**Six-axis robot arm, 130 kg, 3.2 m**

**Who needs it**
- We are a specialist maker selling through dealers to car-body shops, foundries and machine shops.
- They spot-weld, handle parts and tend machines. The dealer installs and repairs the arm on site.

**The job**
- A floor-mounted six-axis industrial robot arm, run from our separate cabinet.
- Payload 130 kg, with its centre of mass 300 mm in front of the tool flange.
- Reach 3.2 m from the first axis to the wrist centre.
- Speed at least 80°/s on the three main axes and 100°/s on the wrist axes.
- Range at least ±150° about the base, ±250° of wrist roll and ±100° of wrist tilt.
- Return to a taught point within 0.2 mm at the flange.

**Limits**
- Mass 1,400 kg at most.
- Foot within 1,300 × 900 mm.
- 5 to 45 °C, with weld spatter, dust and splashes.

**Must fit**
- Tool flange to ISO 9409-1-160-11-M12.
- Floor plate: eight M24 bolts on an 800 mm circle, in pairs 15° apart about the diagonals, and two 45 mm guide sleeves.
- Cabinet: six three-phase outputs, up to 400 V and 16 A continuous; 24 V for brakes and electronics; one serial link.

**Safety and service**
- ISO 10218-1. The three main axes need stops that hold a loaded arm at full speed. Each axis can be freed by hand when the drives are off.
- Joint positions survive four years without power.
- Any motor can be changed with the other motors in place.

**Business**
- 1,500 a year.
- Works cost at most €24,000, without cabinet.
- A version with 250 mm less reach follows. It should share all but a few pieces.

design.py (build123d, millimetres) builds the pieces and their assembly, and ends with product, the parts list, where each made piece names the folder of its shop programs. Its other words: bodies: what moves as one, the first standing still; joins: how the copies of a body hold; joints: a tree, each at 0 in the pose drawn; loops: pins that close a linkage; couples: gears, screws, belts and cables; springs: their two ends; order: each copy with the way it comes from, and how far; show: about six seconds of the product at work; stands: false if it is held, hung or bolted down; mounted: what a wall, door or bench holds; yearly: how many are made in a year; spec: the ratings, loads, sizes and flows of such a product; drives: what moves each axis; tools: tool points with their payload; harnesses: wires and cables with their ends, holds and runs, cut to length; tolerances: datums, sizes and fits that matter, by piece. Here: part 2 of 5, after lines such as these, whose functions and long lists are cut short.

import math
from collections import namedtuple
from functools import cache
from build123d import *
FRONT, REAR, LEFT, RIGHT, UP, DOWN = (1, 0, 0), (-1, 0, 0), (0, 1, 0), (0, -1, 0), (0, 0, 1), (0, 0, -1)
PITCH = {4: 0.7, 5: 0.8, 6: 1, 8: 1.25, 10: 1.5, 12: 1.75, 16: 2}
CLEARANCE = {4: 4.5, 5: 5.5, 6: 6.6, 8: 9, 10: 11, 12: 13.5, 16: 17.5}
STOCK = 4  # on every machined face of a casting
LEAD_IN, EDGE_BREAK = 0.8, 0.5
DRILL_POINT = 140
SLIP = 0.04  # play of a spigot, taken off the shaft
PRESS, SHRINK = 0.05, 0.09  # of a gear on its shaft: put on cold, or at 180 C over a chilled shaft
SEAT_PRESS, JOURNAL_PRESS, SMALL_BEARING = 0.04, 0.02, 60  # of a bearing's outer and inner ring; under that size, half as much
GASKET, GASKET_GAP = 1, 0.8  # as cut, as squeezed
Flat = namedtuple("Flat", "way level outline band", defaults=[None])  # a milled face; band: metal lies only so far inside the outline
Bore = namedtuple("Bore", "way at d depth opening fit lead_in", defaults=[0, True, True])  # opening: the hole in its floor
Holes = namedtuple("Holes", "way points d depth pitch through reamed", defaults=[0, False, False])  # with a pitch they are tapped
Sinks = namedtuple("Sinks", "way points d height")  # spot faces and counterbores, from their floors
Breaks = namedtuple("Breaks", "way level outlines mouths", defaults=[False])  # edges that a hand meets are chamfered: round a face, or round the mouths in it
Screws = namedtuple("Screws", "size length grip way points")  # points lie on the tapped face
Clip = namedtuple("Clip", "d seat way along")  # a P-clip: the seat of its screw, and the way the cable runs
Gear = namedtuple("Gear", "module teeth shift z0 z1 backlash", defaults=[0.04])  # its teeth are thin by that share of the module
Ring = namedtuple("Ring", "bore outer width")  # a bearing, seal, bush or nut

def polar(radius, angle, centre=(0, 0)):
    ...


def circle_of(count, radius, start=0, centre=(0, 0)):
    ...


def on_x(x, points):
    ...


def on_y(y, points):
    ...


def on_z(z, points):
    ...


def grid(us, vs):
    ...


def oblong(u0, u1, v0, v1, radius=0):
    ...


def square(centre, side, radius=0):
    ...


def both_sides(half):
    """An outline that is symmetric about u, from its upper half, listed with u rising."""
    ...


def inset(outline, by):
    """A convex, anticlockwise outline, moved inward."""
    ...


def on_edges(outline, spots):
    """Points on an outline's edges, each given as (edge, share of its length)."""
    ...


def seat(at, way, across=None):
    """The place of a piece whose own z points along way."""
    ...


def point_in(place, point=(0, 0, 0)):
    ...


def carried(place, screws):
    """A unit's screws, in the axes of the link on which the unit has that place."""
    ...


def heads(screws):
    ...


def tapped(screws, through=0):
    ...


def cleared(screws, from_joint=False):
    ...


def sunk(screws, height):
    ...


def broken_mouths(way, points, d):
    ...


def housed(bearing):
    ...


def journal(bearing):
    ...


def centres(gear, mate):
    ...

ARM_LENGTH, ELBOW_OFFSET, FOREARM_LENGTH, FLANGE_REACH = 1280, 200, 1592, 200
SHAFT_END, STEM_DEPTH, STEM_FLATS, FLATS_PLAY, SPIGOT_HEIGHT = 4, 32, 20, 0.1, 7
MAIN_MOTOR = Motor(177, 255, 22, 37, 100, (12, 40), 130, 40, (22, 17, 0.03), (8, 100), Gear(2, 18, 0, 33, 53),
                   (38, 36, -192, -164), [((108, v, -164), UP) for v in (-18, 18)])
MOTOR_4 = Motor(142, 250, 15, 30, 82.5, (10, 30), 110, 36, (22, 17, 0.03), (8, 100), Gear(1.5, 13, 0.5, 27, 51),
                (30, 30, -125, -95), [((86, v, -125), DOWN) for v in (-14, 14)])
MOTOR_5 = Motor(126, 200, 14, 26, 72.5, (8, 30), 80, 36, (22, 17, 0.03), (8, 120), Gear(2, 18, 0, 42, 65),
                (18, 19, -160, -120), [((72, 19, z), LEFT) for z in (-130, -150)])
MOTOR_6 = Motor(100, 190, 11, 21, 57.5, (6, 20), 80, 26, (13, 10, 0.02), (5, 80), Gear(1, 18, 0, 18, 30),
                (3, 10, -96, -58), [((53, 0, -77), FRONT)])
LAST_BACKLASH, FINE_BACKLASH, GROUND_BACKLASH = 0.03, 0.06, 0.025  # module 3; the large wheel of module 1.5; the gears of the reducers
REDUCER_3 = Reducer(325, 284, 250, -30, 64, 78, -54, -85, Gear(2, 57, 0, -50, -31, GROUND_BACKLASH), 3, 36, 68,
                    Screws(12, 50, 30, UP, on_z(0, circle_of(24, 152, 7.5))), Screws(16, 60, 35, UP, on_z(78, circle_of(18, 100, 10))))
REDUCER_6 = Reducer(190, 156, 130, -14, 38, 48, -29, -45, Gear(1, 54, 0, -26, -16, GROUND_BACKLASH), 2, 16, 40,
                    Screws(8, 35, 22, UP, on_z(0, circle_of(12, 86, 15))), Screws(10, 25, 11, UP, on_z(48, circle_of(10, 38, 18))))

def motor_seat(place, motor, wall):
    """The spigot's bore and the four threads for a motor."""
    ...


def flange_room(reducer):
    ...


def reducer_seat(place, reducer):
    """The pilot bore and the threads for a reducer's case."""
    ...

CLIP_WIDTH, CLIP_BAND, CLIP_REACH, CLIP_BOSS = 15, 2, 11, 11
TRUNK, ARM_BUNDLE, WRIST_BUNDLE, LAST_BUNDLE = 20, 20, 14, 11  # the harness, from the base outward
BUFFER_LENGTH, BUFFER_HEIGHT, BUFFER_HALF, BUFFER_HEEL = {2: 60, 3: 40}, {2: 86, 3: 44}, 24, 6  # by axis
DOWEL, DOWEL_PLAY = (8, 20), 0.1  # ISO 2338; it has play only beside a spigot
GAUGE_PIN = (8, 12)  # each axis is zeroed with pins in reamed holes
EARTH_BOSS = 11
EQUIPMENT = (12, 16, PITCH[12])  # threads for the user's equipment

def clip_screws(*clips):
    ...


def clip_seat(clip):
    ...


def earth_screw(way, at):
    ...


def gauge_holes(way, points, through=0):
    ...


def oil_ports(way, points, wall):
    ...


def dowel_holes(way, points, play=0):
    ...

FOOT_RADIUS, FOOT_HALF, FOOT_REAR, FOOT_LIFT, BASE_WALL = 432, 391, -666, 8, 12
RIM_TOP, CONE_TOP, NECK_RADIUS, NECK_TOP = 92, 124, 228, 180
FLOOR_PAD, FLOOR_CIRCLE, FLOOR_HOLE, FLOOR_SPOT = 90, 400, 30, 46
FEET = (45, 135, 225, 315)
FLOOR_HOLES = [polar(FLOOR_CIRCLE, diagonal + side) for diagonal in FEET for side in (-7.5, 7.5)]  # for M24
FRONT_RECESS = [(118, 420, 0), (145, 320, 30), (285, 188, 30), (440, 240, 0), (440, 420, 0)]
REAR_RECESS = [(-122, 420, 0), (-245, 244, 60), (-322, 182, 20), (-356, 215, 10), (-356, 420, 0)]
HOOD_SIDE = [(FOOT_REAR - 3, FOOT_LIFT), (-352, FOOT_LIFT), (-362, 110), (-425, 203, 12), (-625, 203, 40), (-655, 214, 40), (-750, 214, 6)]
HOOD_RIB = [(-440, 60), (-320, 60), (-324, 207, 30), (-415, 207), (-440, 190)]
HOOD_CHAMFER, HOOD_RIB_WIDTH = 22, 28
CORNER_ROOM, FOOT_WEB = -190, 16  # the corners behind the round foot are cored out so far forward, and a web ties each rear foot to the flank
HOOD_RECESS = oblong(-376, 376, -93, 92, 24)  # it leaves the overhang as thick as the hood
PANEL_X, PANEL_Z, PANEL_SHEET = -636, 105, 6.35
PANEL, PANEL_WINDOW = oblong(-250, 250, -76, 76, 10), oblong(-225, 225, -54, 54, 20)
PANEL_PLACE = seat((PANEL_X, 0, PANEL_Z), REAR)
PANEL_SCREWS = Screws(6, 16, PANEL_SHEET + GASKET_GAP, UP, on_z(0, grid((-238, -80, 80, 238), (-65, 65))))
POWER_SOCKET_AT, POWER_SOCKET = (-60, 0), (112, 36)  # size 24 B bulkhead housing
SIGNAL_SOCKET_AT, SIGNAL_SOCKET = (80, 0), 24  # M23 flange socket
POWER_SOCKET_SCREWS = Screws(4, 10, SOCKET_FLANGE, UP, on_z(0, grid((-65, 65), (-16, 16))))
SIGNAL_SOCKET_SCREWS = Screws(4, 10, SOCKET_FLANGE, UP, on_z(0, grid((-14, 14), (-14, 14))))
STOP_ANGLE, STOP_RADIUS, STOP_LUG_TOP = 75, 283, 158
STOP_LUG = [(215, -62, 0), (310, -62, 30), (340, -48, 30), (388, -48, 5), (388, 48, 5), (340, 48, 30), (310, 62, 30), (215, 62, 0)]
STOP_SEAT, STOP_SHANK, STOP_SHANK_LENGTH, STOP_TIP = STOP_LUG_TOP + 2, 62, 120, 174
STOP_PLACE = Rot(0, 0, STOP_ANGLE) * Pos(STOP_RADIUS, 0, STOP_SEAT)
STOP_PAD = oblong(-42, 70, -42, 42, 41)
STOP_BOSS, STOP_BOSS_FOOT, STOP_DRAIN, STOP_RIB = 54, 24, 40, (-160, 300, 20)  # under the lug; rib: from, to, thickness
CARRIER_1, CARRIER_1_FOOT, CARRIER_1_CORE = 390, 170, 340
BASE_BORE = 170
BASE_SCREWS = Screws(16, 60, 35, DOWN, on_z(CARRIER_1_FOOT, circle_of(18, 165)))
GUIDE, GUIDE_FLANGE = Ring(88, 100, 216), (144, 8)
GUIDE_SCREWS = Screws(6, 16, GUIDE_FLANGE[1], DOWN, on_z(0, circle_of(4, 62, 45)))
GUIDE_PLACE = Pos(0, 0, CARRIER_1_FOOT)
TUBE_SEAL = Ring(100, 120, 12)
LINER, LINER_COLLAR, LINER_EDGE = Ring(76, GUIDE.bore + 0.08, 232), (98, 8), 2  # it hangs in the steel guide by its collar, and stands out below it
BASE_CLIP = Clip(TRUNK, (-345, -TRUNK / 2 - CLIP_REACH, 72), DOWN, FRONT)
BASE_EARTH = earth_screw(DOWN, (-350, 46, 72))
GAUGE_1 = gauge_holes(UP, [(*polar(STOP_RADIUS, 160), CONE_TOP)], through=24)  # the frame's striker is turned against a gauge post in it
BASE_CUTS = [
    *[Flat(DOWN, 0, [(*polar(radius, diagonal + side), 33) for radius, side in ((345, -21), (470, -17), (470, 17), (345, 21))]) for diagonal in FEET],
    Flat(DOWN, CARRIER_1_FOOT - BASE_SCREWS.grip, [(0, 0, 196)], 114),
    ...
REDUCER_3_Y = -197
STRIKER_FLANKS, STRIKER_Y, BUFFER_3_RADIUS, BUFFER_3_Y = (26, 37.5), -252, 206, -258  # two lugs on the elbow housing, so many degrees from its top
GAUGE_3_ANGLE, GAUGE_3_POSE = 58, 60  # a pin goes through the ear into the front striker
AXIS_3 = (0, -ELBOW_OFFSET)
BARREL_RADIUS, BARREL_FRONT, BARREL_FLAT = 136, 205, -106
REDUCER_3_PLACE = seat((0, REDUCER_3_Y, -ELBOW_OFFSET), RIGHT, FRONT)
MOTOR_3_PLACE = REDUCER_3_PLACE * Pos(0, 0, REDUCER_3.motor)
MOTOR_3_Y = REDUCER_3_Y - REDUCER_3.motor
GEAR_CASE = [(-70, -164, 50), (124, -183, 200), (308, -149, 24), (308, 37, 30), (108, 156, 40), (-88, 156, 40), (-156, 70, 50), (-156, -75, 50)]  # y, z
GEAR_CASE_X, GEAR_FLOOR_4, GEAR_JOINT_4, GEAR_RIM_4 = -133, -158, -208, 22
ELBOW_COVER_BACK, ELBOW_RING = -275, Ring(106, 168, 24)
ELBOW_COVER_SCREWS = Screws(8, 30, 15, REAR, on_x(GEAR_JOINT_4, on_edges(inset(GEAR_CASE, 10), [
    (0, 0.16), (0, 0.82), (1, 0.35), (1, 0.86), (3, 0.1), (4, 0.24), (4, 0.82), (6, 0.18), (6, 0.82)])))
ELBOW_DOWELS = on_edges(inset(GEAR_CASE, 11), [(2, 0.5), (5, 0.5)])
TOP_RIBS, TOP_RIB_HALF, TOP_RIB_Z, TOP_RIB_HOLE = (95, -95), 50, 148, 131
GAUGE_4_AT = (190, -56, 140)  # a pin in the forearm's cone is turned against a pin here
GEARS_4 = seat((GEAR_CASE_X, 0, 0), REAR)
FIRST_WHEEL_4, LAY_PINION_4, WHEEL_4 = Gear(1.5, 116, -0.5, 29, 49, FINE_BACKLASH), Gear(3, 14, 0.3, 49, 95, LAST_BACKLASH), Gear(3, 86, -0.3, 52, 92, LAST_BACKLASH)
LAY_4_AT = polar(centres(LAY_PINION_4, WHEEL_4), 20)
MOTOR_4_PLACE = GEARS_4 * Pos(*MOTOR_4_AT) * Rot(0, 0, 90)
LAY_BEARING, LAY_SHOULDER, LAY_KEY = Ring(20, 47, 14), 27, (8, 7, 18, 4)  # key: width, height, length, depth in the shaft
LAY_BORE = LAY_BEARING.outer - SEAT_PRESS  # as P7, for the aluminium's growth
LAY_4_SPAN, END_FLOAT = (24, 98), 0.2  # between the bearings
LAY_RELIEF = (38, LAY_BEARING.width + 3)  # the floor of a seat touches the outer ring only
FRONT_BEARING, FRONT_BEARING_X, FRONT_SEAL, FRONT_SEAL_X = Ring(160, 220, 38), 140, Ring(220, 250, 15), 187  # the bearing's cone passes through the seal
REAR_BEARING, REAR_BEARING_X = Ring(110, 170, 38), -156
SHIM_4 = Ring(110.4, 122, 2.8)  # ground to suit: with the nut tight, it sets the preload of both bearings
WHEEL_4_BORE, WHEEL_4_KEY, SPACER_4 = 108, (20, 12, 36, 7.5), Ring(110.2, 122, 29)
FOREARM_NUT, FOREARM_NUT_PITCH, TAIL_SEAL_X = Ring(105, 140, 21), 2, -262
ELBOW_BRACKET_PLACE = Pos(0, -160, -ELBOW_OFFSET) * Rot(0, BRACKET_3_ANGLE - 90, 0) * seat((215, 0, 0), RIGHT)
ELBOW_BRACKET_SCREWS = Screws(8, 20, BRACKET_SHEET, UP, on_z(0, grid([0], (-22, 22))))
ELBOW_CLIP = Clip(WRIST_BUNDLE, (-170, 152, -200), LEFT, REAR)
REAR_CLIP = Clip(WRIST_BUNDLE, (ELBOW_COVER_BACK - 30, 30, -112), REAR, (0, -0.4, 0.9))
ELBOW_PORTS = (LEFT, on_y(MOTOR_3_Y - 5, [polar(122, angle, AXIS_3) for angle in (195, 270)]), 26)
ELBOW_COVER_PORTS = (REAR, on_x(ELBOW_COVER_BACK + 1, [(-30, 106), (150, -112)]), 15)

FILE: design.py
ELBOW_CUTS = [
    Flat(RIGHT, REDUCER_3_Y, [(*AXIS_3, flange_room(REDUCER_3) - 2)], 30),
    *reducer_seat(REDUCER_3_PLACE, REDUCER_3), gauge_holes(RIGHT, on_y(STRIKER_Y, [polar(BUFFER_3_RADIUS, GAUGE_3_ANGLE, AXIS_3)])),
    Sinks(RIGHT, carried(ELBOW_BRACKET_PLACE, ELBOW_BRACKET_SCREWS).points, 30, STOCK + 1), tapped(carried(ELBOW_BRACKET_PLACE, ELBOW_BRACKET_SCREWS)),
    Flat(LEFT, MOTOR_3_Y, oblong(-96, 96, -296, BARREL_FLAT - 3, 26)), *motor_seat(MOTOR_3_PLACE, MAIN_MOTOR, REDUCER_3.floor - REDUCER_3.motor),
    *oil_ports(*ELBOW_PORTS), *clip_seat(ELBOW_CLIP),
    Flat(REAR, GEAR_JOINT_4, inset(GEAR_CASE, -16), 45), tapped(ELBOW_COVER_SCREWS), dowel_holes(REAR, on_x(GEAR_JOINT_4, ELBOW_DOWELS)),
    Bore(REAR, (GEAR_FLOOR_4, 0, 0), housed(REAR_BEARING), REAR_BEARING_X + REAR_BEARING.width - GEAR_FLOOR_4, 154),
    Bore(REAR, point_in(GEARS_4, (*LAY_4_AT, LAY_4_SPAN[0] + 1)), LAY_BORE, LAY_BEARING.width + 1),
    Bore(REAR, point_in(GEARS_4, (*LAY_4_AT, LAY_4_SPAN[0] + 1)), *LAY_RELIEF, fit=False),
    Flat(FRONT, BARREL_FRONT, [(0, 0, BARREL_RADIUS + 6)], 40), gauge_holes(FRONT, [GAUGE_4_AT]), Breaks(FRONT, BARREL_FRONT, [[(0, 0, BARREL_RADIUS + 3)]]),
    Bore(FRONT, (BARREL_FRONT, 0, 0), FRONT_SEAL.outer, BARREL_FRONT - FRONT_SEAL_X, FRONT_BEARING.outer),
    Bore(FRONT, (FRONT_SEAL_X, 0, 0), housed(FRONT_BEARING), FRONT_SEAL_X - FRONT_BEARING_X, 202),
    Flat(FRONT, GEAR_CASE_X, square(point_in(MOTOR_4_PLACE)[1:], MOTOR_4.side + 2, 26)), *motor_seat(MOTOR_4_PLACE, MOTOR_4, GEAR_CASE_X - GEAR_FLOOR_4),
    Holes(LEFT, on_y(TOP_RIB_HALF, grid(TOP_RIBS, [TOP_RIB_HOLE])), *EQUIPMENT), Sinks(LEFT, on_y(TOP_RIB_HALF, grid(TOP_RIBS, [TOP_RIB_HOLE])), 24, 30),
]
ELBOW_COVER_CUTS = [
    Flat(FRONT, GEAR_JOINT_4, inset(GEAR_CASE, -16), 45), dowel_holes(FRONT, on_x(GEAR_JOINT_4, ELBOW_DOWELS)),
    Bore(FRONT, (TAIL_SEAL_X + TUBE_SEAL.width + 1, 0, 0), TUBE_SEAL.outer, TUBE_SEAL.width + 1, ELBOW_RING.bore),
    Bore(FRONT, point_in(GEARS_4, (*LAY_4_AT, LAY_4_SPAN[1] - 1)), LAY_BORE, LAY_BEARING.width + 1 + END_FLOAT),
    Bore(FRONT, point_in(GEARS_4, (*LAY_4_AT, LAY_4_SPAN[1] - 1)), *LAY_RELIEF, fit=False),
    sunk(ELBOW_COVER_SCREWS, 3), cleared(ELBOW_COVER_SCREWS, from_joint=True), *oil_ports(*ELBOW_COVER_PORTS), *clip_seat(REAR_CLIP),
]

# ---------------------------------------------------------------- forearm shaft and extender

# Extender, fork and both gear covers go out to be heat-treated to T6 before they are machined.
TUBE_RADIUS, TUBE_BORE, COLLAR_RADIUS, COLLAR_X, EXTENDER_LENGTH, SPINE_HALF = 90, 160, 113, 665, 450, 28
COLLAR_PILOT, COLLAR_PILOT_DEPTH, COLLAR_GRIP = 176, 6, 26
COLLAR_HOLES, COLLAR_DOWEL, COLLAR_TAP = circle_of(16, 102, 11.25)[1:-1], [(101, 0)], (8, 12, PITCH[8])
COLLAR_WASHER = Ring(10.5, 20, 2)  # hardened; tightened to 50 N m, a screw presses the aluminium with 140 MPa
REAR_COLLAR_SCREWS = Screws(10, 50, COLLAR_GRIP + COLLAR_WASHER.width, FRONT, on_x(0, COLLAR_HOLES))
FRONT_COLLAR_SCREWS = Screws(10, 50, COLLAR_GRIP + COLLAR_WASHER.width, REAR, on_x(EXTENDER_LENGTH, COLLAR_HOLES))
WASHER_LAND, LAND_CUTTER = 91, (80, 10)  # the back of each flange is milled outward of this radius, from the first screw round to the last
COLLAR_BACK = [(COLLAR_RADIUS, COLLAR_GRIP - EDGE_BREAK), (COLLAR_RADIUS - LEAD_IN, COLLAR_GRIP - EDGE_BREAK + LEAD_IN), (COLLAR_RADIUS - LEAD_IN, COLLAR_GRIP + 3)]  # turned: it breaks the land's edge
EXTENDER_PLACE = Pos(COLLAR_X, 0, 0)
FOREARM_SHOULDER, FOREARM_CONE = BARREL_FRONT + 3, 118
SHIM_4_SEAT, SEAL_LEAD_IN = REAR_BEARING_X + REAR_BEARING.width + SHIM_4.width, (2, 6)
FOREARM_LUG = [(90, oblong(212, 258, 42, 64, 4)), (114, oblong(213, 250, 44, 62, 3))]
FOREARM_STEPS = [(TUBE_SEAL.bore, -264, -247), (FOREARM_NUT.bore, -247, -220), (WHEEL_4_BORE + SHRINK, -220, -183), (journal(REAR_BEARING), -183, SHIM_4_SEAT), (124, SHIM_4_SEAT, 40),
                 (142, 40, 130), (journal(FRONT_BEARING), 130, 178), (184, 178, 183), (FRONT_SEAL.bore, 183, FOREARM_SHOULDER)]
FOREARM_BORE = [(39, -280), (39, -126), (46, -100), (46, 28), (54, 54), (54, 116), (62, 142), (66, 190), (88, 240), (TUBE_BORE / 2, 340),
                (TUBE_BORE / 2, COLLAR_X + 10)]  # radius, x: it follows the journals, so that the wall is even as cast
FOREARM_SPINE = [(292, 100, 8), (304, 101, 22), (330, 101, SPINE_HALF), (570, 99, SPINE_HALF), (632, 110, SPINE_HALF)]  # x, y, half width
FOREARM_CUTS = [
    Flat(FRONT, COLLAR_X, [(0, 0, COLLAR_RADIUS + 12)], 50), Bore(FRONT, (COLLAR_X, 0, 0), COLLAR_PILOT, COLLAR_PILOT_DEPTH + 1, TUBE_BORE),
    tapped(carried(EXTENDER_PLACE, REAR_COLLAR_SCREWS)), dowel_holes(FRONT, on_x(COLLAR_X, COLLAR_DOWEL)),
    Holes(UP, [(COLLAR_X - 22, 0, COLLAR_RADIUS)], *COLLAR_TAP), Holes(UP, [(FOREARM_SHOULDER + 9, 0, FOREARM_CONE)], *GAUGE_PIN),
]
EXTENDER_CUTS = [
    cleared(REAR_COLLAR_SCREWS, from_joint=True), dowel_holes(REAR, on_x(0, COLLAR_DOWEL), DOWEL_PLAY),
    cleared(FRONT_COLLAR_SCREWS, from_joint=True), dowel_holes(FRONT, on_x(EXTENDER_LENGTH, COLLAR_DOWEL)),
    Holes(UP, [(EXTENDER_LENGTH - COLLAR_GRIP / 2, 0, COLLAR_RADIUS)], *COLLAR_TAP),
]

# ---------------------------------------------------------------- wrist: axis 5 is its y axis

WRIST_REAR = COLLAR_X + EXTENDER_LENGTH - FOREARM_LENGTH
WRIST_ROWS = [(-440, -108, 108, 108, 106), (-400, -121, 114, 116, 84), (-360, -127, 116, 121, 58), (-300, -128, 116, 123, 50), (-225, -128, 116, 120, 48)]  # x, y0, y1, half height, corner
FORK_HALF, THROAT_X, WRIST_BORE, CHEEK_EDGE = 98, -235, 150, 1.5
FORK_GAP = both_sides([(THROAT_X, 82, 12), (THROAT_X - 48, 140, 0), (200, 140, 0)])
GEAR_CHEEK = both_sides([(-370, 40, 30), (-255, 116, 60), (131, 134, 127)])
CHEEK_RECESSES, CHEEK_RECESS_DEPTH = [both_sides([(-226, 100, 12), (-88, 106, 12)]), both_sides([(-66, 107, 12), (112, 114, 106)])], 5
CHEEK_RINGS, CHEEK_LUG = [(72, 0), (84, 2.5)], oblong(78, 120, 12, 24)  # rings: radius, depth
GEAR_FLOOR_5, GEAR_JOINT_5, GEAR_RIM_5, GEAR_COVER_TOP = -128, -172, 18, -219
GEAR_COVER_SCREWS = Screws(6, 20, 8, RIGHT, on_y(GEAR_JOINT_5, [polar(120, angle) for angle in (-60, -20, 20, 60)] + on_edges(inset(GEAR_CHEEK, 9), [
    (0, 0.55), (1, 0.08), (1, 0.36), (1, 0.64), (3, 0.36), (3, 0.64), (3, 0.92), (4, 0.45), (5, 0.5)])))
WRIST_DOWELS = on_edges(inset(GEAR_CHEEK, 9), [(1, 0.5), (3, 0.78)])
CABLE_CHEEK_Y = 124
CABLE_COVER_CONTOURS = [  # y, outline
    (CABLE_CHEEK_Y, both_sides([(-472, 38, 12), (-364, 113, 40), (-130, 117, 200), (119, 111, 106)])),
    (153, both_sides([(-385, 26, 12), (-338, 70, 30), (-130, 101, 200), (103, 95, 90)])),
    (182, both_sides([(-310, 16, 12), (-282, 32, 20), (-130, 60, 200), (54, 58, 54)]))]
CABLE_COVER_CROWN, COVER_WALL = [(-480, 151), (-254, 151), (-130, 178), (130, 178)], 6  # x, y
CABLE_COVER_POSTS, CABLE_COVER_EARS = grid((-222, 20), (-90, 90)), [(-459, 0), *grid([-346], (-102, 102))]
COIL_RIB, COIL_RIB_Y = [oblong(-150, 20, -120, 120), [(0, 0, 81)]], 129  # a smooth wall leads the lead's coil past the posts
COIL_ROOM, COIL_RIB_NOTCH = both_sides([(-156, 105, 0), (76, 65, 75)]), oblong(110, 143, -14, 14, 4)
CABLE_COVER_SCREWS = Screws(6, 20, 8, LEFT, on_y(CABLE_CHEEK_Y, CABLE_COVER_POSTS + CABLE_COVER_EARS))
CABLE_COVER_PLACE = Pos(0, GASKET_GAP, 0)
CABLE_GASKET_WINDOW = both_sides([(-446, 36, 12), (-372, 90, 20), (-256, 90, 10), (-238, 76, 10), (100, 76, 70)])
BULKHEAD_X, BULKHEAD_ENTRY, BULKHEAD_GROMMET = -460, (40, 26), Ring(WRIST_BUNDLE, 44, 12)  # it shuts the motor room off from the open forearm
BULKHEAD_PLACE = seat((BULKHEAD_X, *BULKHEAD_ENTRY), FRONT)
MOTOR_5_ROOM = both_sides([(-446, 36, 12), (-372, 92, 20), (THROAT_X - 13, 92, 12)])

# The gears of axis 5 lie along z, measured outward from the inner face of the right cheek
GEARS_5 = seat((0, -FORK_HALF, 0), RIGHT)
FIRST_WHEEL_5, FIRST_PINION_5 = Gear(2, 72, 0, 44, 64), Gear(2, 18, 0, 64, 97)
SECOND_WHEEL_5, SECOND_PINION_5, WHEEL_5 = Gear(2, 86, 0, 75, 96), Gear(3, 14, 0.3, 32, 75, LAST_BACKLASH), Gear(3, 70, -0.3, 34, 73, LAST_BACKLASH)
# Bore and interference. At their loosest, and with a friction of 0.12, the three fits hold 730, 260 and 770 N m, against peaks of 420, 105 and 500.
LAY_HUBS = {FIRST_WHEEL_4: (36, SHRINK), FIRST_WHEEL_5: (30, PRESS), SECOND_WHEEL_5: (36, SHRINK)}
SECOND_5_AT = (-centres(SECOND_PINION_5, WHEEL_5), 0)
FIRST_5_AT = (SECOND_5_AT[0] - centres(FIRST_PINION_5, SECOND_WHEEL_5), 0)
MOTOR_5_AT = (FIRST_5_AT[0] - centres(MOTOR_5.pinion, FIRST_WHEEL_5), 0)
MOTOR_5_PLACE = GEARS_5 * Pos(*MOTOR_5_AT) * Rot(0, 0, 90)
LAY_5_SPAN = (29, 99)
LAY_5_AT = [FIRST_5_AT, SECOND_5_AT]
TILT_HALF, TILT_PILOT = 94, 5
# A crossed roller bearing, preloaded in itself and clamped by both rings, locates the tilt housing both ways in the stiff gear cheek. Peak torque puts 30 kN on it.
GEAR_SIDE_BEARING, GEAR_SIDE_SEAL, GEAR_SIDE_SHOULDER = Ring(110, 160, 20), Ring(120, 140, 7), -106
GEAR_SIDE_JOURNAL = GEAR_SIDE_BEARING.bore - 0.01  # as g5: a tight seat would add to the preload
CLAMP_RING, CLAMP_RING_Y, CLAMP_RING_GAP = Ring(146, 194, 4.76), GEAR_SIDE_SHOULDER - GEAR_SIDE_BEARING.width, 0.2  # the outer ring stands proud by the gap
CLAMP_RING_PLACE, CLAMP_RING_FLOOR = seat((0, CLAMP_RING_Y, 0), RIGHT), CLAMP_RING_Y + CLAMP_RING_GAP
CLAMP_RING_SCREWS, FLAT_HEAD = Screws(5, 16, CLAMP_RING.width + CLAMP_RING_GAP, UP, on_z(-CLAMP_RING_GAP, circle_of(12, 88, 15))), (11.2, 3)  # ISO 10642: head, key
SPACER_5 = Ring(GEAR_SIDE_JOURNAL + SLIP, GEAR_SIDE_SEAL.bore, -TILT_HALF - GEAR_SIDE_SHOULDER)  # the seal runs on it; ground to suit each wrist, so that it nips the inner ring by 0.02
SUPPORT_BEARING, SUPPORT_SEAL = Ring(70, 100, 16), Ring(70, 85, 8)  # a deep groove bearing: the thin cable cheek carries radial load only
SHIM_5, SHIM_SHEETS = Ring(70.4, 80, 3), {4: 3.04, 5: 3.42}  # ground to suit each wrist, within 0.4 either way, so that the cheek stands free of strain
FACE_LIMIT = 0.05  # of each shoulder that places these bearings
# The screws hold 2.6 kN m by friction at the least, and the two spring pins among them shear at 4.4.
WHEEL_5_HOLES, WHEEL_5_PIN = on_z(TILT_HALF - TILT_PILOT - FORK_HALF, circle_of(12, 43)), (12, 40, 18)  # ISO 8752: diameter, length, depth in the housing
WHEEL_5_PINS = WHEEL_5_HOLES[::6]
WHEEL_5_SCREWS = Screws(12, 75, 57, UP, [at for at in WHEEL_5_HOLES if at not in WHEEL_5_PINS])
SUPPORT_PLACE, SUPPORT_GROMMET = seat((0, TILT_HALF - TILT_PILOT, 0), LEFT), Ring(LAST_BUNDLE, 36, 10)
SUPPORT_SCREWS = Screws(6, 55, 43, UP, on_z(0, circle_of(6, 26.5, 30)))
# The lead of motor 6 leaves the trunnion through a clip that turns with it, and lies in an open coil round the axis, which bends it instead of twisting it
COIL_POST, COIL_SKEW = Screws(6, 28, 20, UP, [(28, 0, SUPPORT_SCREWS.grip)]), 35
COIL_POST_THREAD = Screws(6, 10, CLIP_BAND, UP, [(0, 0, COIL_POST.grip)])
COIL_CLIP = Clip(LAST_BUNDLE, *heads(COIL_POST), UP, (*polar(1, COIL_SKEW + 90), 0))
CHEEK_POST = COIL_POST._replace(way=LEFT, points=[(-50, CABLE_CHEEK_Y, -52)])
WRIST_DAMPER = both_sides([(0, 66, 0), (84, 66, 5), (94, 50, 5), (22, 24, 8)])  # 95 Shore A; the rim of reducer 6 meets a horn just past each end of the range
WRIST_DAMPER_WIDTH, WRIST_DAMPER_PLACE = 50, Pos(THROAT_X, -36, 0)
WRIST_DAMPER_CORE, WRIST_DAMPER_CORE_Z = [(0, 0), (6, 0), (5, 50, 3), (0, 50)], 46  # each horn is cored from the back
DAMPER_SLEEVE = [(10, 0, 22), (18, 22, 23.5)]  # the screws clamp through steel
WRIST_DAMPER_SCREWS = Screws(6, 35, DAMPER_SLEEVE[1][2], FRONT, on_x(0, grid((-14, 14), [0])))
WRIST_CLIPS = [Clip(WRIST_BUNDLE, (-428, BULKHEAD_ENTRY[0] - WRIST_BUNDLE / 2 - CLIP_BAND, BULKHEAD_ENTRY[1] - WRIST_BUNDLE / 2 - CLIP_REACH), LEFT, FRONT),
               Clip(LAST_BUNDLE, (-205, CABLE_CHEEK_Y, 30), LEFT, FRONT), Clip(LAST_BUNDLE, (86, CABLE_CHEEK_Y, 0), LEFT, UP),
               Clip(LAST_BUNDLE, (-50, CABLE_CHEEK_Y, 52), LEFT, FRONT), Clip(LAST_BUNDLE, *heads(CHEEK_POST), LEFT, REAR)]
GEAR_COVER_PORTS = (RIGHT, on_y(GEAR_COVER_TOP + 1, grid([0], (-62, 62))), 15)

FORK_CUTS = [
    Flat(LEFT, CABLE_CHEEK_Y, both_sides([(-490, 70, 33), (-380, 135, 40), (140, 135, 120)])),
    Bore(LEFT, (0, CABLE_CHEEK_Y, 0), SUPPORT_BEARING.outer - JOURNAL_PRESS, SUPPORT_BEARING.width, SUPPORT_SEAL.outer),
    Bore(LEFT, (0, CABLE_CHEEK_Y - SUPPORT_BEARING.width, 0), SUPPORT_SEAL.outer, CABLE_CHEEK_Y - SUPPORT_BEARING.width - FORK_HALF, SUPPORT_SEAL.outer),
    Flat(LEFT, -FORK_HALF, square(MOTOR_5_AT, MOTOR_5.side + 8, 26)), *motor_seat(MOTOR_5_PLACE, MOTOR_5, -FORK_HALF - GEAR_FLOOR_5 - 14)[1:],
    Bore(LEFT, point_in(MOTOR_5_PLACE), MOTOR_5.spigot, SPIGOT_HEIGHT + 2, 54),
    Bore(LEFT, point_in(MOTOR_5_PLACE, (0, 0, SPIGOT_HEIGHT + 2)), 54, -FORK_HALF - GEAR_FLOOR_5 - SPIGOT_HEIGHT - 2, 54, False),
    tapped(CABLE_COVER_SCREWS), *clip_seat(WRIST_CLIPS[0]), *map(tapped, [*clip_screws(*WRIST_CLIPS[1:-1]), CHEEK_POST]),
    Flat(RIGHT, GEAR_JOINT_5, inset(GEAR_CHEEK, -16), 40), tapped(GEAR_COVER_SCREWS), dowel_holes(RIGHT, on_y(GEAR_JOINT_5, WRIST_DOWELS)),
    Bore(RIGHT, (0, GEAR_FLOOR_5, 0), CLAMP_RING.outer + 2, CLAMP_RING_FLOOR - GEAR_FLOOR_5, GEAR_SIDE_BEARING.outer, False),
    Bore(RIGHT, (0, CLAMP_RING_FLOOR, 0), housed(GEAR_SIDE_BEARING), GEAR_SIDE_SHOULDER - CLAMP_RING_FLOOR, GEAR_SIDE_SEAL.outer),
    Bore(RIGHT, (0, GEAR_SIDE_SHOULDER, 0), GEAR_SIDE_SEAL.outer, -FORK_HALF - GEAR_SIDE_SHOULDER, GEAR_SIDE_SEAL.outer), tapped(carried(CLAMP_RING_PLACE, CLAMP_RING_SCREWS)),
    *[Bore(RIGHT, point_in(GEARS_5, (*at, LAY_5_SPAN[0] + 1)), LAY_BORE, LAY_BEARING.width + 1) for at in LAY_5_AT],
    *[Bore(RIGHT, point_in(GEARS_5, (*at, LAY_5_SPAN[0] + 1)), *LAY_RELIEF, fit=False) for at in LAY_5_AT],
    Flat(REAR, WRIST_REAR, [(0, 0, COLLAR_RADIUS + 22)], 60), Bore(REAR, (WRIST_REAR, 0, 0), COLLAR_PILOT, COLLAR_PILOT_DEPTH + 1, WRIST_BORE),
    tapped(carried(Pos(WRIST_REAR - EXTENDER_LENGTH, 0, 0), FRONT_COLLAR_SCREWS)), dowel_holes(REAR, on_x(WRIST_REAR, COLLAR_DOWEL), DOWEL_PLAY),
    Bore(REAR, (BULKHEAD_X, *BULKHEAD_ENTRY), BULKHEAD_GROMMET.outer - 6, BULKHEAD_GROMMET.width, BULKHEAD_GROMMET.outer - 6, False),
    Breaks(LEFT, CABLE_CHEEK_Y, [CABLE_COVER_CONTOURS[0][1]]), Breaks(RIGHT, GEAR_JOINT_5, [GEAR_CHEEK]), Breaks(REAR, WRIST_REAR, [[(0, 0, COLLAR_RADIUS)]]),
    tapped(carried(WRIST_DAMPER_PLACE, WRIST_DAMPER_SCREWS), through=13),
    Holes(FRONT, [(GEAR_CHEEK[2][0], -113, 0), (CABLE_COVER_CONTOURS[0][1][3][0], 111, 0)], *GAUGE_PIN),  # a gauge on the tool flange is pinned here, and zeroes axes 5 and 6
]
GEAR_COVER_CUTS = [
    Flat(LEFT, GEAR_JOINT_5, inset(GEAR_CHEEK, -16), 45), dowel_holes(LEFT, on_y(GEAR_JOINT_5, WRIST_DOWELS)),
    *[Bore(LEFT, point_in(GEARS_5, (*at, LAY_5_SPAN[1] - 1)), LAY_BORE, LAY_BEARING.width + 1 + END_FLOAT) for at in LAY_5_AT],
    *[Bore(LEFT, point_in(GEARS_5, (*at, LAY_5_SPAN[1] - 1)), *LAY_RELIEF, fit=False) for at in LAY_5_AT],
    sunk(GEAR_COVER_SCREWS, 3), cleared(GEAR_COVER_SCREWS, from_joint=True), *oil_ports(*GEAR_COVER_PORTS),
]
CABLE_COVER_CUTS = [Flat(RIGHT, CABLE_CHEEK_Y, inset(CABLE_COVER_CONTOURS[0][1], -22), 60), sunk(CABLE_COVER_SCREWS, 36), cleared(CABLE_COVER_SCREWS, from_joint=True),
                    Breaks(RIGHT, CABLE_CHEEK_Y, [inset(CABLE_COVER_CONTOURS[0][1], -0.2)])]

# ---------------------------------------------------------------- tilt housing: axis 6 is its x axis

TILT_RADIUS, TILT_REAR, CAP_END, REDUCER_6_X, MOTOR_6_ROOM = 77, -62, -134, 122, square((0, 0), 112, 26)
REDUCER_6_PLACE = seat((REDUCER_6_X, 0, 0), FRONT)
MOTOR_6_PLACE = REDUCER_6_PLACE * Pos(0, 0, REDUCER_6.motor)
MOTOR_6_X = REDUCER_6_X + REDUCER_6.motor
CAP_SCREWS = Screws(6, 25, 14, REAR, on_x(TILT_REAR, circle_of(4, 68, 19)))
CAP_PLACE = Pos(-GASKET_GAP, 0, 0)
CAP_FLOOR, CAP_COVE = CAP_END + 18, 3  # the crown feeds the walls as they freeze
LEAD_CHANNEL = oblong(50, 68, -10, 10, 5)  # motor 6 comes with its lead, which lies here while it slides in
TILT_PORT = (RIGHT, [(101.5, 2 - REDUCER_6.flange / 2, 0)], 22)  # axis 4 turns it up to fill, down to drain
# The tool face follows ISO 9409-1-160-11-M12. It is drawn in the axes of reducer 6.
TOOL_FACE, TOOL_FLANGE, TOOL_DISC, TOOL_NECK, TOOL_RECESS = FLANGE_REACH - REDUCER_6_X, 200, 18, 184, (100, 8)
TOOL_HOLES, TOOL_SINKS = on_z(TOOL_FACE, circle_of(12, 80, 90)), sunk(REDUCER_6.output_screws, 12)

TILT_CUTS = [
    Flat(FRONT, REDUCER_6_X, [(0, 0, REDUCER_6.flange / 2 + 18)], 45), *reducer_seat(REDUCER_6_PLACE, REDUCER_6),
    Flat(REAR, TILT_REAR, [(0, 0, TILT_RADIUS + 18)], 45), tapped(CAP_SCREWS),
    Flat(REAR, MOTOR_6_X, inset(MOTOR_6_ROOM, 0.5)), *motor_seat(MOTOR_6_PLACE, MOTOR_6, REDUCER_6.floor - REDUCER_6.motor),
    Flat(RIGHT, -TILT_HALF, [(0, 0, 70)], 25), Bore(RIGHT, (0, -TILT_HALF, 0), GEAR_SIDE_BEARING.bore, TILT_PILOT), tapped(carried(GEARS_5, WHEEL_5_SCREWS)),
    carried(GEARS_5, Holes(UP, WHEEL_5_PINS, WHEEL_5_PIN[0], WHEEL_5_PIN[2] + 1)), *oil_ports(*TILT_PORT),
    Flat(LEFT, TILT_HALF, [(0, 0, 52)], 25), Bore(LEFT, (0, TILT_HALF, 0), SUPPORT_BEARING.bore, TILT_PILOT), tapped(carried(SUPPORT_PLACE, SUPPORT_SCREWS)),
    Bore(LEFT, point_in(SUPPORT_PLACE), 40, TILT_HALF - TILT_PILOT - 56, 40, False),
]
CAP_CUTS = [Flat(FRONT, TILT_REAR, [(0, 0, TILT_RADIUS + 18)], 45), sunk(CAP_SCREWS, 3), cleared(CAP_SCREWS, from_joint=True)]
TOOL_CUTS = [Holes(UP, TOOL_HOLES[1:], 12, 17, PITCH[12]), Holes(UP, TOOL_HOLES[:1], 12, 14, reamed=True),
             TOOL_SINKS, cleared(REDUCER_6.output_screws), broken_mouths(UP, TOOL_HOLES, 12),
             broken_mouths(UP, [(x, y, TOOL_FACE - TOOL_RECESS[1]) for x, y, _ in TOOL_SINKS.points], TOOL_SINKS.d)]

# ================================================================ modelling steps that many pieces share

CUT, KEEP = Mode.SUBTRACT, Mode.INTERSECT


def across(axis, level=0):
    """The sketch plane square to an axis: u and v are the other two axes, in the order x, y, z."""
    return {"x": Plane.YZ.offset(level), "y": Plane.XZ.offset(-level), "z": Plane.XY.offset(level)}[axis]


def rounded_corners(outline):
    """Each corner as the start, middle and end of its arc, and the arc's centre."""
    for before, corner, after in zip(outline[-1:] + outline, outline, outline[1:] + outline[:1]):
        here, radius = Vector(corner[:2]), corner[2] if len(corner) > 2 else 0
        a, b = (Vector(before[:2]) - here).normalized(), (Vector(after[:2]) - here).normalized()
        if not radius:
            yield here, None, here, None
            continue
        half = math.acos(a.dot(b)) / 2
        centre = here + (a + b).normalized() * (radius / math.sin(half))
        yield here + a * (radius / math.tan(half)), centre - (a + b).normalized() * radius, here + b * (radius / math.tan(half)), centre


def sketch(outline, plane=Plane.XY):
    with BuildSketch(plane) as drawn:
        if len(outline) == 1:
            with Locations(outline[0][:2]):
                Circle(outline[0][2])
        else:
            corners = list(rounded_corners(outline))
            with BuildLine():
                for (start, middle, end, _), following in zip(corners, corners[1:] + corners[:1]):
                    if middle is not None:
                        ThreePointArc(start, middle, end)
                    Line(end, following[0])
            make_face()
    return drawn.sketch


def prism(axis, outline, start, end, mode=Mode.ADD, edges=(0, 0), place=Location()):
    """An outline extruded along an axis; edges: the radii round its two ends."""
    with BuildPart() as block:
        extrude(sketch(outline, across(axis, start)), amount=end - start, dir={"x": FRONT, "y": LEFT, "z": UP}[axis])
        for level, radius in zip((start, end), edges):
            if radius:
                fillet(block.edges().filter_by_position(getattr(Axis, axis.upper()), level - 0.01, level + 0.01), radius)
    add(place * block.part, mode=mode)


def turned(axis, profile, centre=(0, 0), mode=Mode.ADD):
    """A profile of (radius, height) revolved about an axis through centre."""
    way, out = {"x": (FRONT, DOWN), "y": (LEFT, DOWN), "z": (UP, REAR)}[axis]
    origin = across(axis).from_local_coords(centre)
    revolve(sketch(profile, Plane(origin, x_dir=out, z_dir=Vector(out).cross(Vector(way)))), Axis(origin, way), mode=mode)


def lofted(axis, sections, mode=Mode.ADD, ruled=False):
    """A body through (level, outline) sections."""
    loft([sketch(outline, across(axis, level)) for level, outline in sections], ruled=ruled, mode=mode)


def round_tool(profile):
    with BuildPart() as tool:
        turned("z", profile)
    return tool.part


def bosses(way, points, radius, height, stock=0):
    """Drafted round bosses whose faces lie at the points."""
    boss = round_tool([(0, stock), (radius, stock, 1.5), (radius + height * 0.05, -height), (0, -height)])
    add([seat(point, way) * boss for point in points])


def drilled(holes):
    """Diameter and depth of the drill that goes before a tap or reamer."""
    d = round(holes.d - holes.pitch + 0.01, 1) if holes.pitch else holes.d - 0.2 * holes.reamed
    return d, holes.depth + (0 if holes.through else math.ceil(2 * holes.pitch) + 2 * holes.reamed)


def axis_of(way):
    return "xyz"[[abs(w) for w in way].index(1)]


def edge_break(cut, outline):
    """What the chamfer takes off along one outline."""
    axis, c = axis_of(cut.way), EDGE_BREAK
    if len(outline) == 1:
        (*centre, r), air = outline[0], -c if cut.mouths else c
        return seat(across(axis, cut.level).from_local_coords(tuple(centre)), cut.way) * round_tool([(r - 2 * air, c), (r + air, c), (r + air, -2 * c)])
    high, low = (cut.level + sum(cut.way) * rise for rise in (c, -2 * c))
    with BuildPart() as ring:
        prism(axis, inset(outline, -2 * c), low, high)
        lofted(axis, [(low, inset(outline, -c)), (high, inset(outline, 2 * c))], CUT, ruled=True)
    return ring.part

def cut_shapes(cut):
    if isinstance(cut, Breaks):
        return [edge_break(cut, outline) for outline in cut.outlines]
    if isinstance(cut, Flat):
        with BuildPart() as slab:
            prism(axis_of(cut.way), cut.outline, cut.level, cut.level + sum(cut.way) * (STOCK + 0.5))
        return [slab.part]
    r = cut.d / 2
    if isinstance(cut, Bore):
        depth = cut.depth + (0.5 if cut.opening == cut.d else 0)
        mouth = [(r + LEAD_IN, 0), (r, -LEAD_IN)] if cut.fit and cut.lead_in else [(r, 0)]
        return [seat(cut.at, cut.way) * round_tool([(0, 0), *mouth, (r, -depth), (0, -depth)])]
    if isinstance(cut, Sinks):
        profile = [(0, cut.height), (r, cut.height), (r, 0), (0, 0)]
    elif cut.through:
        profile = [(0, 0), (r, 0), (r, -cut.depth - 0.5), (0, -cut.depth - 0.5)]
    else:
        d, depth = drilled(cut)
        point = d / 2 / math.tan(math.radians(DRILL_POINT / 2)) * (d <= 25)
        profile = [(0, 0), (r, 0), (r, -cut.depth), *[(d / 2, -cut.depth), (d / 2, -depth)] * (d < cut.d), (0, -depth - point)]
    tool = round_tool(profile)
    return [seat(point, cut.way) * tool for point in cut.points]


def machine(cuts):
    """Faces first, then bores, spot faces, holes and edges."""
    for kind in (Flat, Bore, Sinks, Holes, Breaks):
        if shapes := [shape for cut in cuts if isinstance(cut, kind) for shape in cut_shapes(cut)]:
            add(shapes, mode=CUT)


CORED_FROM, BORED_FROM = 57, 20  # smaller bores are cut from the solid, the smallest only drilled


def core_bores(cuts):
    """The large bores of a casting, less their stock."""
    for cut in cuts:
        if isinstance(cut, Bore) and cut.d >= CORED_FROM:
            r, depth = cut.d / 2 - STOCK, cut.depth + (STOCK + 1 if cut.opening == cut.d else -STOCK)
            add(seat(cut.at, cut.way) * round_tool([(0, STOCK + 1), (r, STOCK + 1), (r, -depth), (0, -depth)]), mode=CUT)


def core_reducer(place, reducer, depth):
    """The room for a reducer's flange, and behind its pilot the room for the input gears."""
    prism("z", [(0, 0, reducer.body / 2 - STOCK)], reducer.floor, 0, CUT, (3, 0), place)
    if depth:
        prism("z", [(0, 0, flange_room(reducer))], STOCK, depth + 1, CUT, place=place)


def buffer_room(axis, place):
    length, height = BUFFER_LENGTH[axis], 2 * BUFFER_HEIGHT[axis]
    prism("y", [(-12, 0), (length, 0, BUFFER_HEEL), (length, height), (-12, height)], -BUFFER_HALF - 12, BUFFER_HALF + 12, CUT, place=place)


def stepped(steps, bores=(), edge=LEAD_IN):
    """The outer and inner contours of a turned piece from (diameter, from, to); every free edge is chamfered."""
    def contour(rows, side):
        points = []
        for k, (d, z0, z1) in enumerate(rows):
            free = [(side > 0 or d >= BORED_FROM) and (not 0 <= n < len(rows) or side * (d - rows[n][0]) > 2 * edge + 1) for n in (k - 1, k + 1)]
            points += [(d / 2 - side * edge, z0), (d / 2, z0 + edge)] if free[0] else [(d / 2, z0)]
            points += [(d / 2, z1 - edge), (d / 2 - side * edge, z1)] if free[1] else [(d / 2, z1)]
        return points
    return contour(steps, 1), contour(bores or [(0, steps[0][1], steps[-1][2])], -1)


def shaft(steps, bores=(), edge=LEAD_IN):
    outer, inner = stepped(steps, bores, edge)
    turned("z", outer + inner[::-1])


def tip(gear):
    return gear.module * (gear.teeth + 2 + 2 * gear.shift)


def toothed(gear):
    return tip(gear), gear.z0, gear.z1


def cut_teeth(gear):
    """Involute gaps, 20 degrees; a tooth stands on +x."""
    m, n, pressure = gear.module, gear.teeth, math.radians(20)
    base, root, top = m * n / 2 * math.cos(pressure), tip(gear) / 2 - 2.25 * m, tip(gear) / 2 + 0.05 * m

    def flank_angle(radius):
        roll = math.acos(min(base / radius, 1))
        return math.degrees((math.pi / 2 - 2 * gear.shift * math.tan(pressure) + gear.backlash) / n - math.tan(pressure) + pressure + math.tan(roll) - roll)

    low = max(base, root)
    radii = [low + (top - low) * share for share in ((0, 0.5, 1) if n > 40 else (0, 0.1, 0.3, 0.6, 1))]
    side = [polar(radius, flank_angle(radius)) for radius in radii]
    mirrored = [(u, -v) for u, v in side]
    floor = [mirrored[0], polar(root, -flank_angle(root)), polar(root, flank_angle(root)), side[0]] if root < base - 0.01 else [mirrored[0], side[0]]
    with BuildLine() as gap:
        for points in (mirrored[::-1], side):
            ThreePointArc(*points) if n > 40 else Spline(*points)
        Polyline(*floor)
        Line(side[-1], polar(top, 360 / n - flank_angle(top)))
    teeth = Wire([edge for k in range(n) for edge in (Rot(0, 0, 360 * (k + 0.5) / n) * gap.line).edges()])
    extrude(Pos(0, 0, gear.z0) * Face(Wire.make_circle(top + m), [teeth]), amount=gear.z1 - gear.z0, dir=UP, mode=CUT)


def key_seat(key, place):
    """A DIN 6885 pocket; place lies on the shaft's skin, with x along the shaft."""
    with BuildSketch(Plane(place)) as slot:
        SlotOverall(key[2], key[0])
    extrude(slot.sketch, amount=key[3], both=True, mode=CUT)


def sheet_holes(screws):
    return [(*p[:2], CLEARANCE[screws.size] / 2) for p in screws.points]


def plate(outline, thickness, cut_outs=(), holes=(), cuts=()):
    """A flat piece on z = 0; holes are (x, y, radius)."""
    with BuildPart() as part:
        prism("z", outline, 0, thickness)
        for opening in [*cut_outs, *[[hole] for hole in holes]]:
            prism("z", opening, 0, thickness, CUT)
        machine(cuts)
    return part.part


# ================================================================ base

def base_skin():
    with BuildPart() as skin:
        with BuildSketch(Plane.XY.offset(FOOT_LIFT)):
            Circle(FOOT_RADIUS)
            Rectangle(-FOOT_REAR - 20, 2 * FOOT_RADIUS + 2, align=(Align.MAX, Align.CENTER))
            Rectangle(2000, 2 * FOOT_HALF, mode=KEEP)
        extrude(amount=NECK_TOP + STOCK - FOOT_LIFT, taper=1.5)
        turned("z", [(0, 0), (900, 0), (900, RIM_TOP), (FOOT_RADIUS, RIM_TOP), (350, CONE_TOP - 8, 200), (NECK_RADIUS + 14, CONE_TOP, 12),
                     (NECK_RADIUS + 2, 150, 40), (NECK_RADIUS, NECK_TOP + STOCK), (0, NECK_TOP + STOCK)], mode=KEEP)
        with BuildPart():  # the hood over the connectors, between two ribs
            prism("y", HOOD_SIDE, -FOOT_RADIUS, FOOT_RADIUS)
            for side in (-1, 1):
                prism("y", HOOD_RIB, side * (FOOT_HALF - HOOD_RIB_WIDTH), side * FOOT_RADIUS)
            shoulder = FOOT_HALF - (186 - FOOT_LIFT) * math.tan(math.radians(1.5))
            half = [(FOOT_HALF, FOOT_LIFT), (shoulder, 186, 12), (shoulder - 2 * HOOD_CHAMFER, 186 + 2 * HOOD_CHAMFER)]
            prism("x", half + [(-y, *rest) for y, *rest in half[::-1]], -800, 0, KEEP)
        for recess in (FRONT_RECESS, REAR_RECESS):
            for side in (-1, 1):
                with BuildPart(mode=CUT):
                    prism("z", [(x, side * y, r) for x, y, r in recess], FLOOR_PAD, CONE_TOP + 6)
                    prism("y", HOOD_RIB, side * (FOOT_HALF - HOOD_RIB_WIDTH), side * FOOT_RADIUS, CUT)
        prism("z", oblong(345, 460, -54, 54, 8), FLOOR_PAD - 6, CONE_TOP + 6, CUT)  # levelling notch and its step
        prism("z", oblong(316, 460, -50, 50, 8), FLOOR_PAD + 16, CONE_TOP + 6, CUT)
        prism("z", STOP_LUG, FLOOR_PAD, STOP_LUG_TOP, edges=(0, 4), place=Rot(0, 0, STOP_ANGLE))
        prism("z", STOP_PAD, -10, STOCK, place=STOP_PLACE)
        with BuildSketch(Plane.XY.offset(-STOCK)):  # four feet
            with PolarLocations(FLOOR_CIRCLE, 4, 45):
                Rectangle(120, 216)
            Circle(FOOT_RADIUS - 1, mode=KEEP)
        extrude(amount=FOOT_LIFT + STOCK)
    return skin.part


def base_casting():
    with BuildPart() as casting:
        add(base_skin())
        with BuildPart(mode=CUT):  # hollow underside
            turned("z", [(0, -10), (FOOT_RADIUS - BASE_WALL, -10), (FOOT_RADIUS - BASE_WALL - 3, FLOOR_PAD - BASE_WALL - 5, 10), (318, FLOOR_PAD - BASE_WALL, 20),
                         (285, CONE_TOP - BASE_WALL - 4, 20), (206, CONE_TOP - BASE_WALL, 8), (200, CARRIER_1_FOOT - BASE_SCREWS.grip - STOCK), (0, CARRIER_1_FOOT - BASE_SCREWS.grip - STOCK)])
            prism("y", [(PANEL_X + BASE_WALL, -10), (CORNER_ROOM, -10), (CORNER_ROOM, FLOOR_PAD - BASE_WALL - 2), (-368, FLOOR_PAD - BASE_WALL - 2, 10), (-376, 104), (-433, 188, 10),
                        (PANEL_X + BASE_WALL, 188, 8)], BASE_WALL + 6 - FOOT_HALF, FOOT_HALF - BASE_WALL - 6)
            prism("z", oblong(-400, -250, -70, 70, 20), -10, FLOOR_PAD + 6)
            prism("z", oblong(-800, 800, BASE_WALL + 2 - FOOT_HALF, FOOT_HALF - BASE_WALL - 2), -20, 300, KEEP)
            for diagonal in FEET:
                prism("z", oblong(362, 430, -92, 92, 25), -20, 28, CUT, place=Rot(0, 0, diagonal))
                prism("y", [(204, 140), (204, 85), (366, 14), (425, 14), (425, 140)], -8, 8, CUT, place=Rot(0, 0, diagonal))
            for x, y in FLOOR_HOLES:
                prism("z", [(x, y, 26)], -20, 200, CUT)
            for x, y in FLOOR_HOLES[2:6:3]:
                prism("y", oblong(x - FOOT_WEB / 2, x + FOOT_WEB / 2, FOOT_LIFT, 200), y, math.copysign(FOOT_HALF, y), CUT)
            start, end, thick = STOP_RIB
            for outline in ([(0, 0, STOP_BOSS)], oblong(-thick / 2, thick / 2, start, end), oblong(0, 140, -thick / 2, thick / 2)):
                prism("z", outline, STOP_BOSS_FOOT - STOP_SEAT, 0, CUT, place=STOP_PLACE)
        prism("z", [(0, 0, STOP_DRAIN / 2)], -STOP_SEAT, 0, CUT, place=STOP_PLACE)
        prism("z", [(0, 0, BASE_BORE / 2)], 0, NECK_TOP, CUT)
        prism("z", HOOD_RECESS, 0, 120, CUT, place=PANEL_PLACE)
        prism("z", PANEL_WINDOW, -2 * BASE_WALL, 1, CUT, place=PANEL_PLACE)
        bosses(DOWN, [BASE_CLIP.seat], CLIP_BOSS, 30, STOCK)
        bosses(DOWN, BASE_EARTH.points, EARTH_BOSS, 30, STOCK)
        bosses(UP, GAUGE_1.points, 12, 10)
        core_bores(BASE_CUTS)
    return casting.part


def machined(casting, cuts):
    with BuildPart() as part:
        add(casting)
        machine(cuts)
    return part.part


def make_base():
    return machined(base_casting(), BASE_CUTS)


PANEL_TAPS = [tapped(carried(Pos(*at, PANEL_SHEET), screws), through=PANEL_SHEET)
              for at, screws in ((POWER_SOCKET_AT, POWER_SOCKET_SCREWS), (SIGNAL_SOCKET_AT, SIGNAL_SOCKET_SCREWS))]
EARTH_BAR, EARTH_WAYS, EARTH_PITCH, EARTH_BAR_PLACE = (112, 12, 14), 9, 9, seat((164, 0, 0), DOWN)  # on bare metal
EARTH_BAR_SCREWS = Screws(6, 20, EARTH_BAR[2], UP, on_z(0, grid((-49, 49), [0])))
PANEL_EARTH = earth_screw(UP, (-185, 0, PANEL_SHEET))  # for the cell's own bonding strap
PANEL_TAPS.append(Holes(UP, [(x, y, PANEL_SHEET) for x, y, _ in PANEL_EARTH.points + carried(EARTH_BAR_PLACE, EARTH_BAR_SCREWS).points], 6, PANEL_SHEET, PITCH[6], True))


def make_connector_plate():
    (x, _), (length, width) = POWER_SOCKET_AT, POWER_SOCKET
    return plate(PANEL, PANEL_SHEET, [oblong(x - length / 2, x + length / 2, -width / 2, width / 2, 2)],
                 [*sheet_holes(PANEL_SCREWS), (*SIGNAL_SOCKET_AT, SIGNAL_SOCKET / 2)], PANEL_TAPS)


def make_connector_gasket():
    return plate(PANEL, GASKET, [PANEL_WINDOW], sheet_holes(PANEL_SCREWS))


GUIDE_STEPS = [(GUIDE_FLANGE[0], -GUIDE_FLANGE[1], 0), (GUIDE.outer - SLIP, 0, GUIDE.width)], [(GUIDE.bore, -GUIDE_FLANGE[1], GUIDE.width)]


def make_cable_guide():
    with BuildPart() as part:
        shaft(*GUIDE_STEPS)
        machine([cleared(GUIDE_SCREWS)])
    return part.part


LINER_STEPS = [(LINER.outer, -LINER.width, 0), (LINER_COLLAR[0], 0, LINER_COLLAR[1])], [(LINER.bore, -LINER.width, LINER_COLLAR[1])], LINER_EDGE
LINER_PLACE = GUIDE_PLACE * Pos(0, 0, GUIDE.width)


def make_guide_liner():
    with BuildPart() as part:
        shaft(*LINER_STEPS)
    return part.part
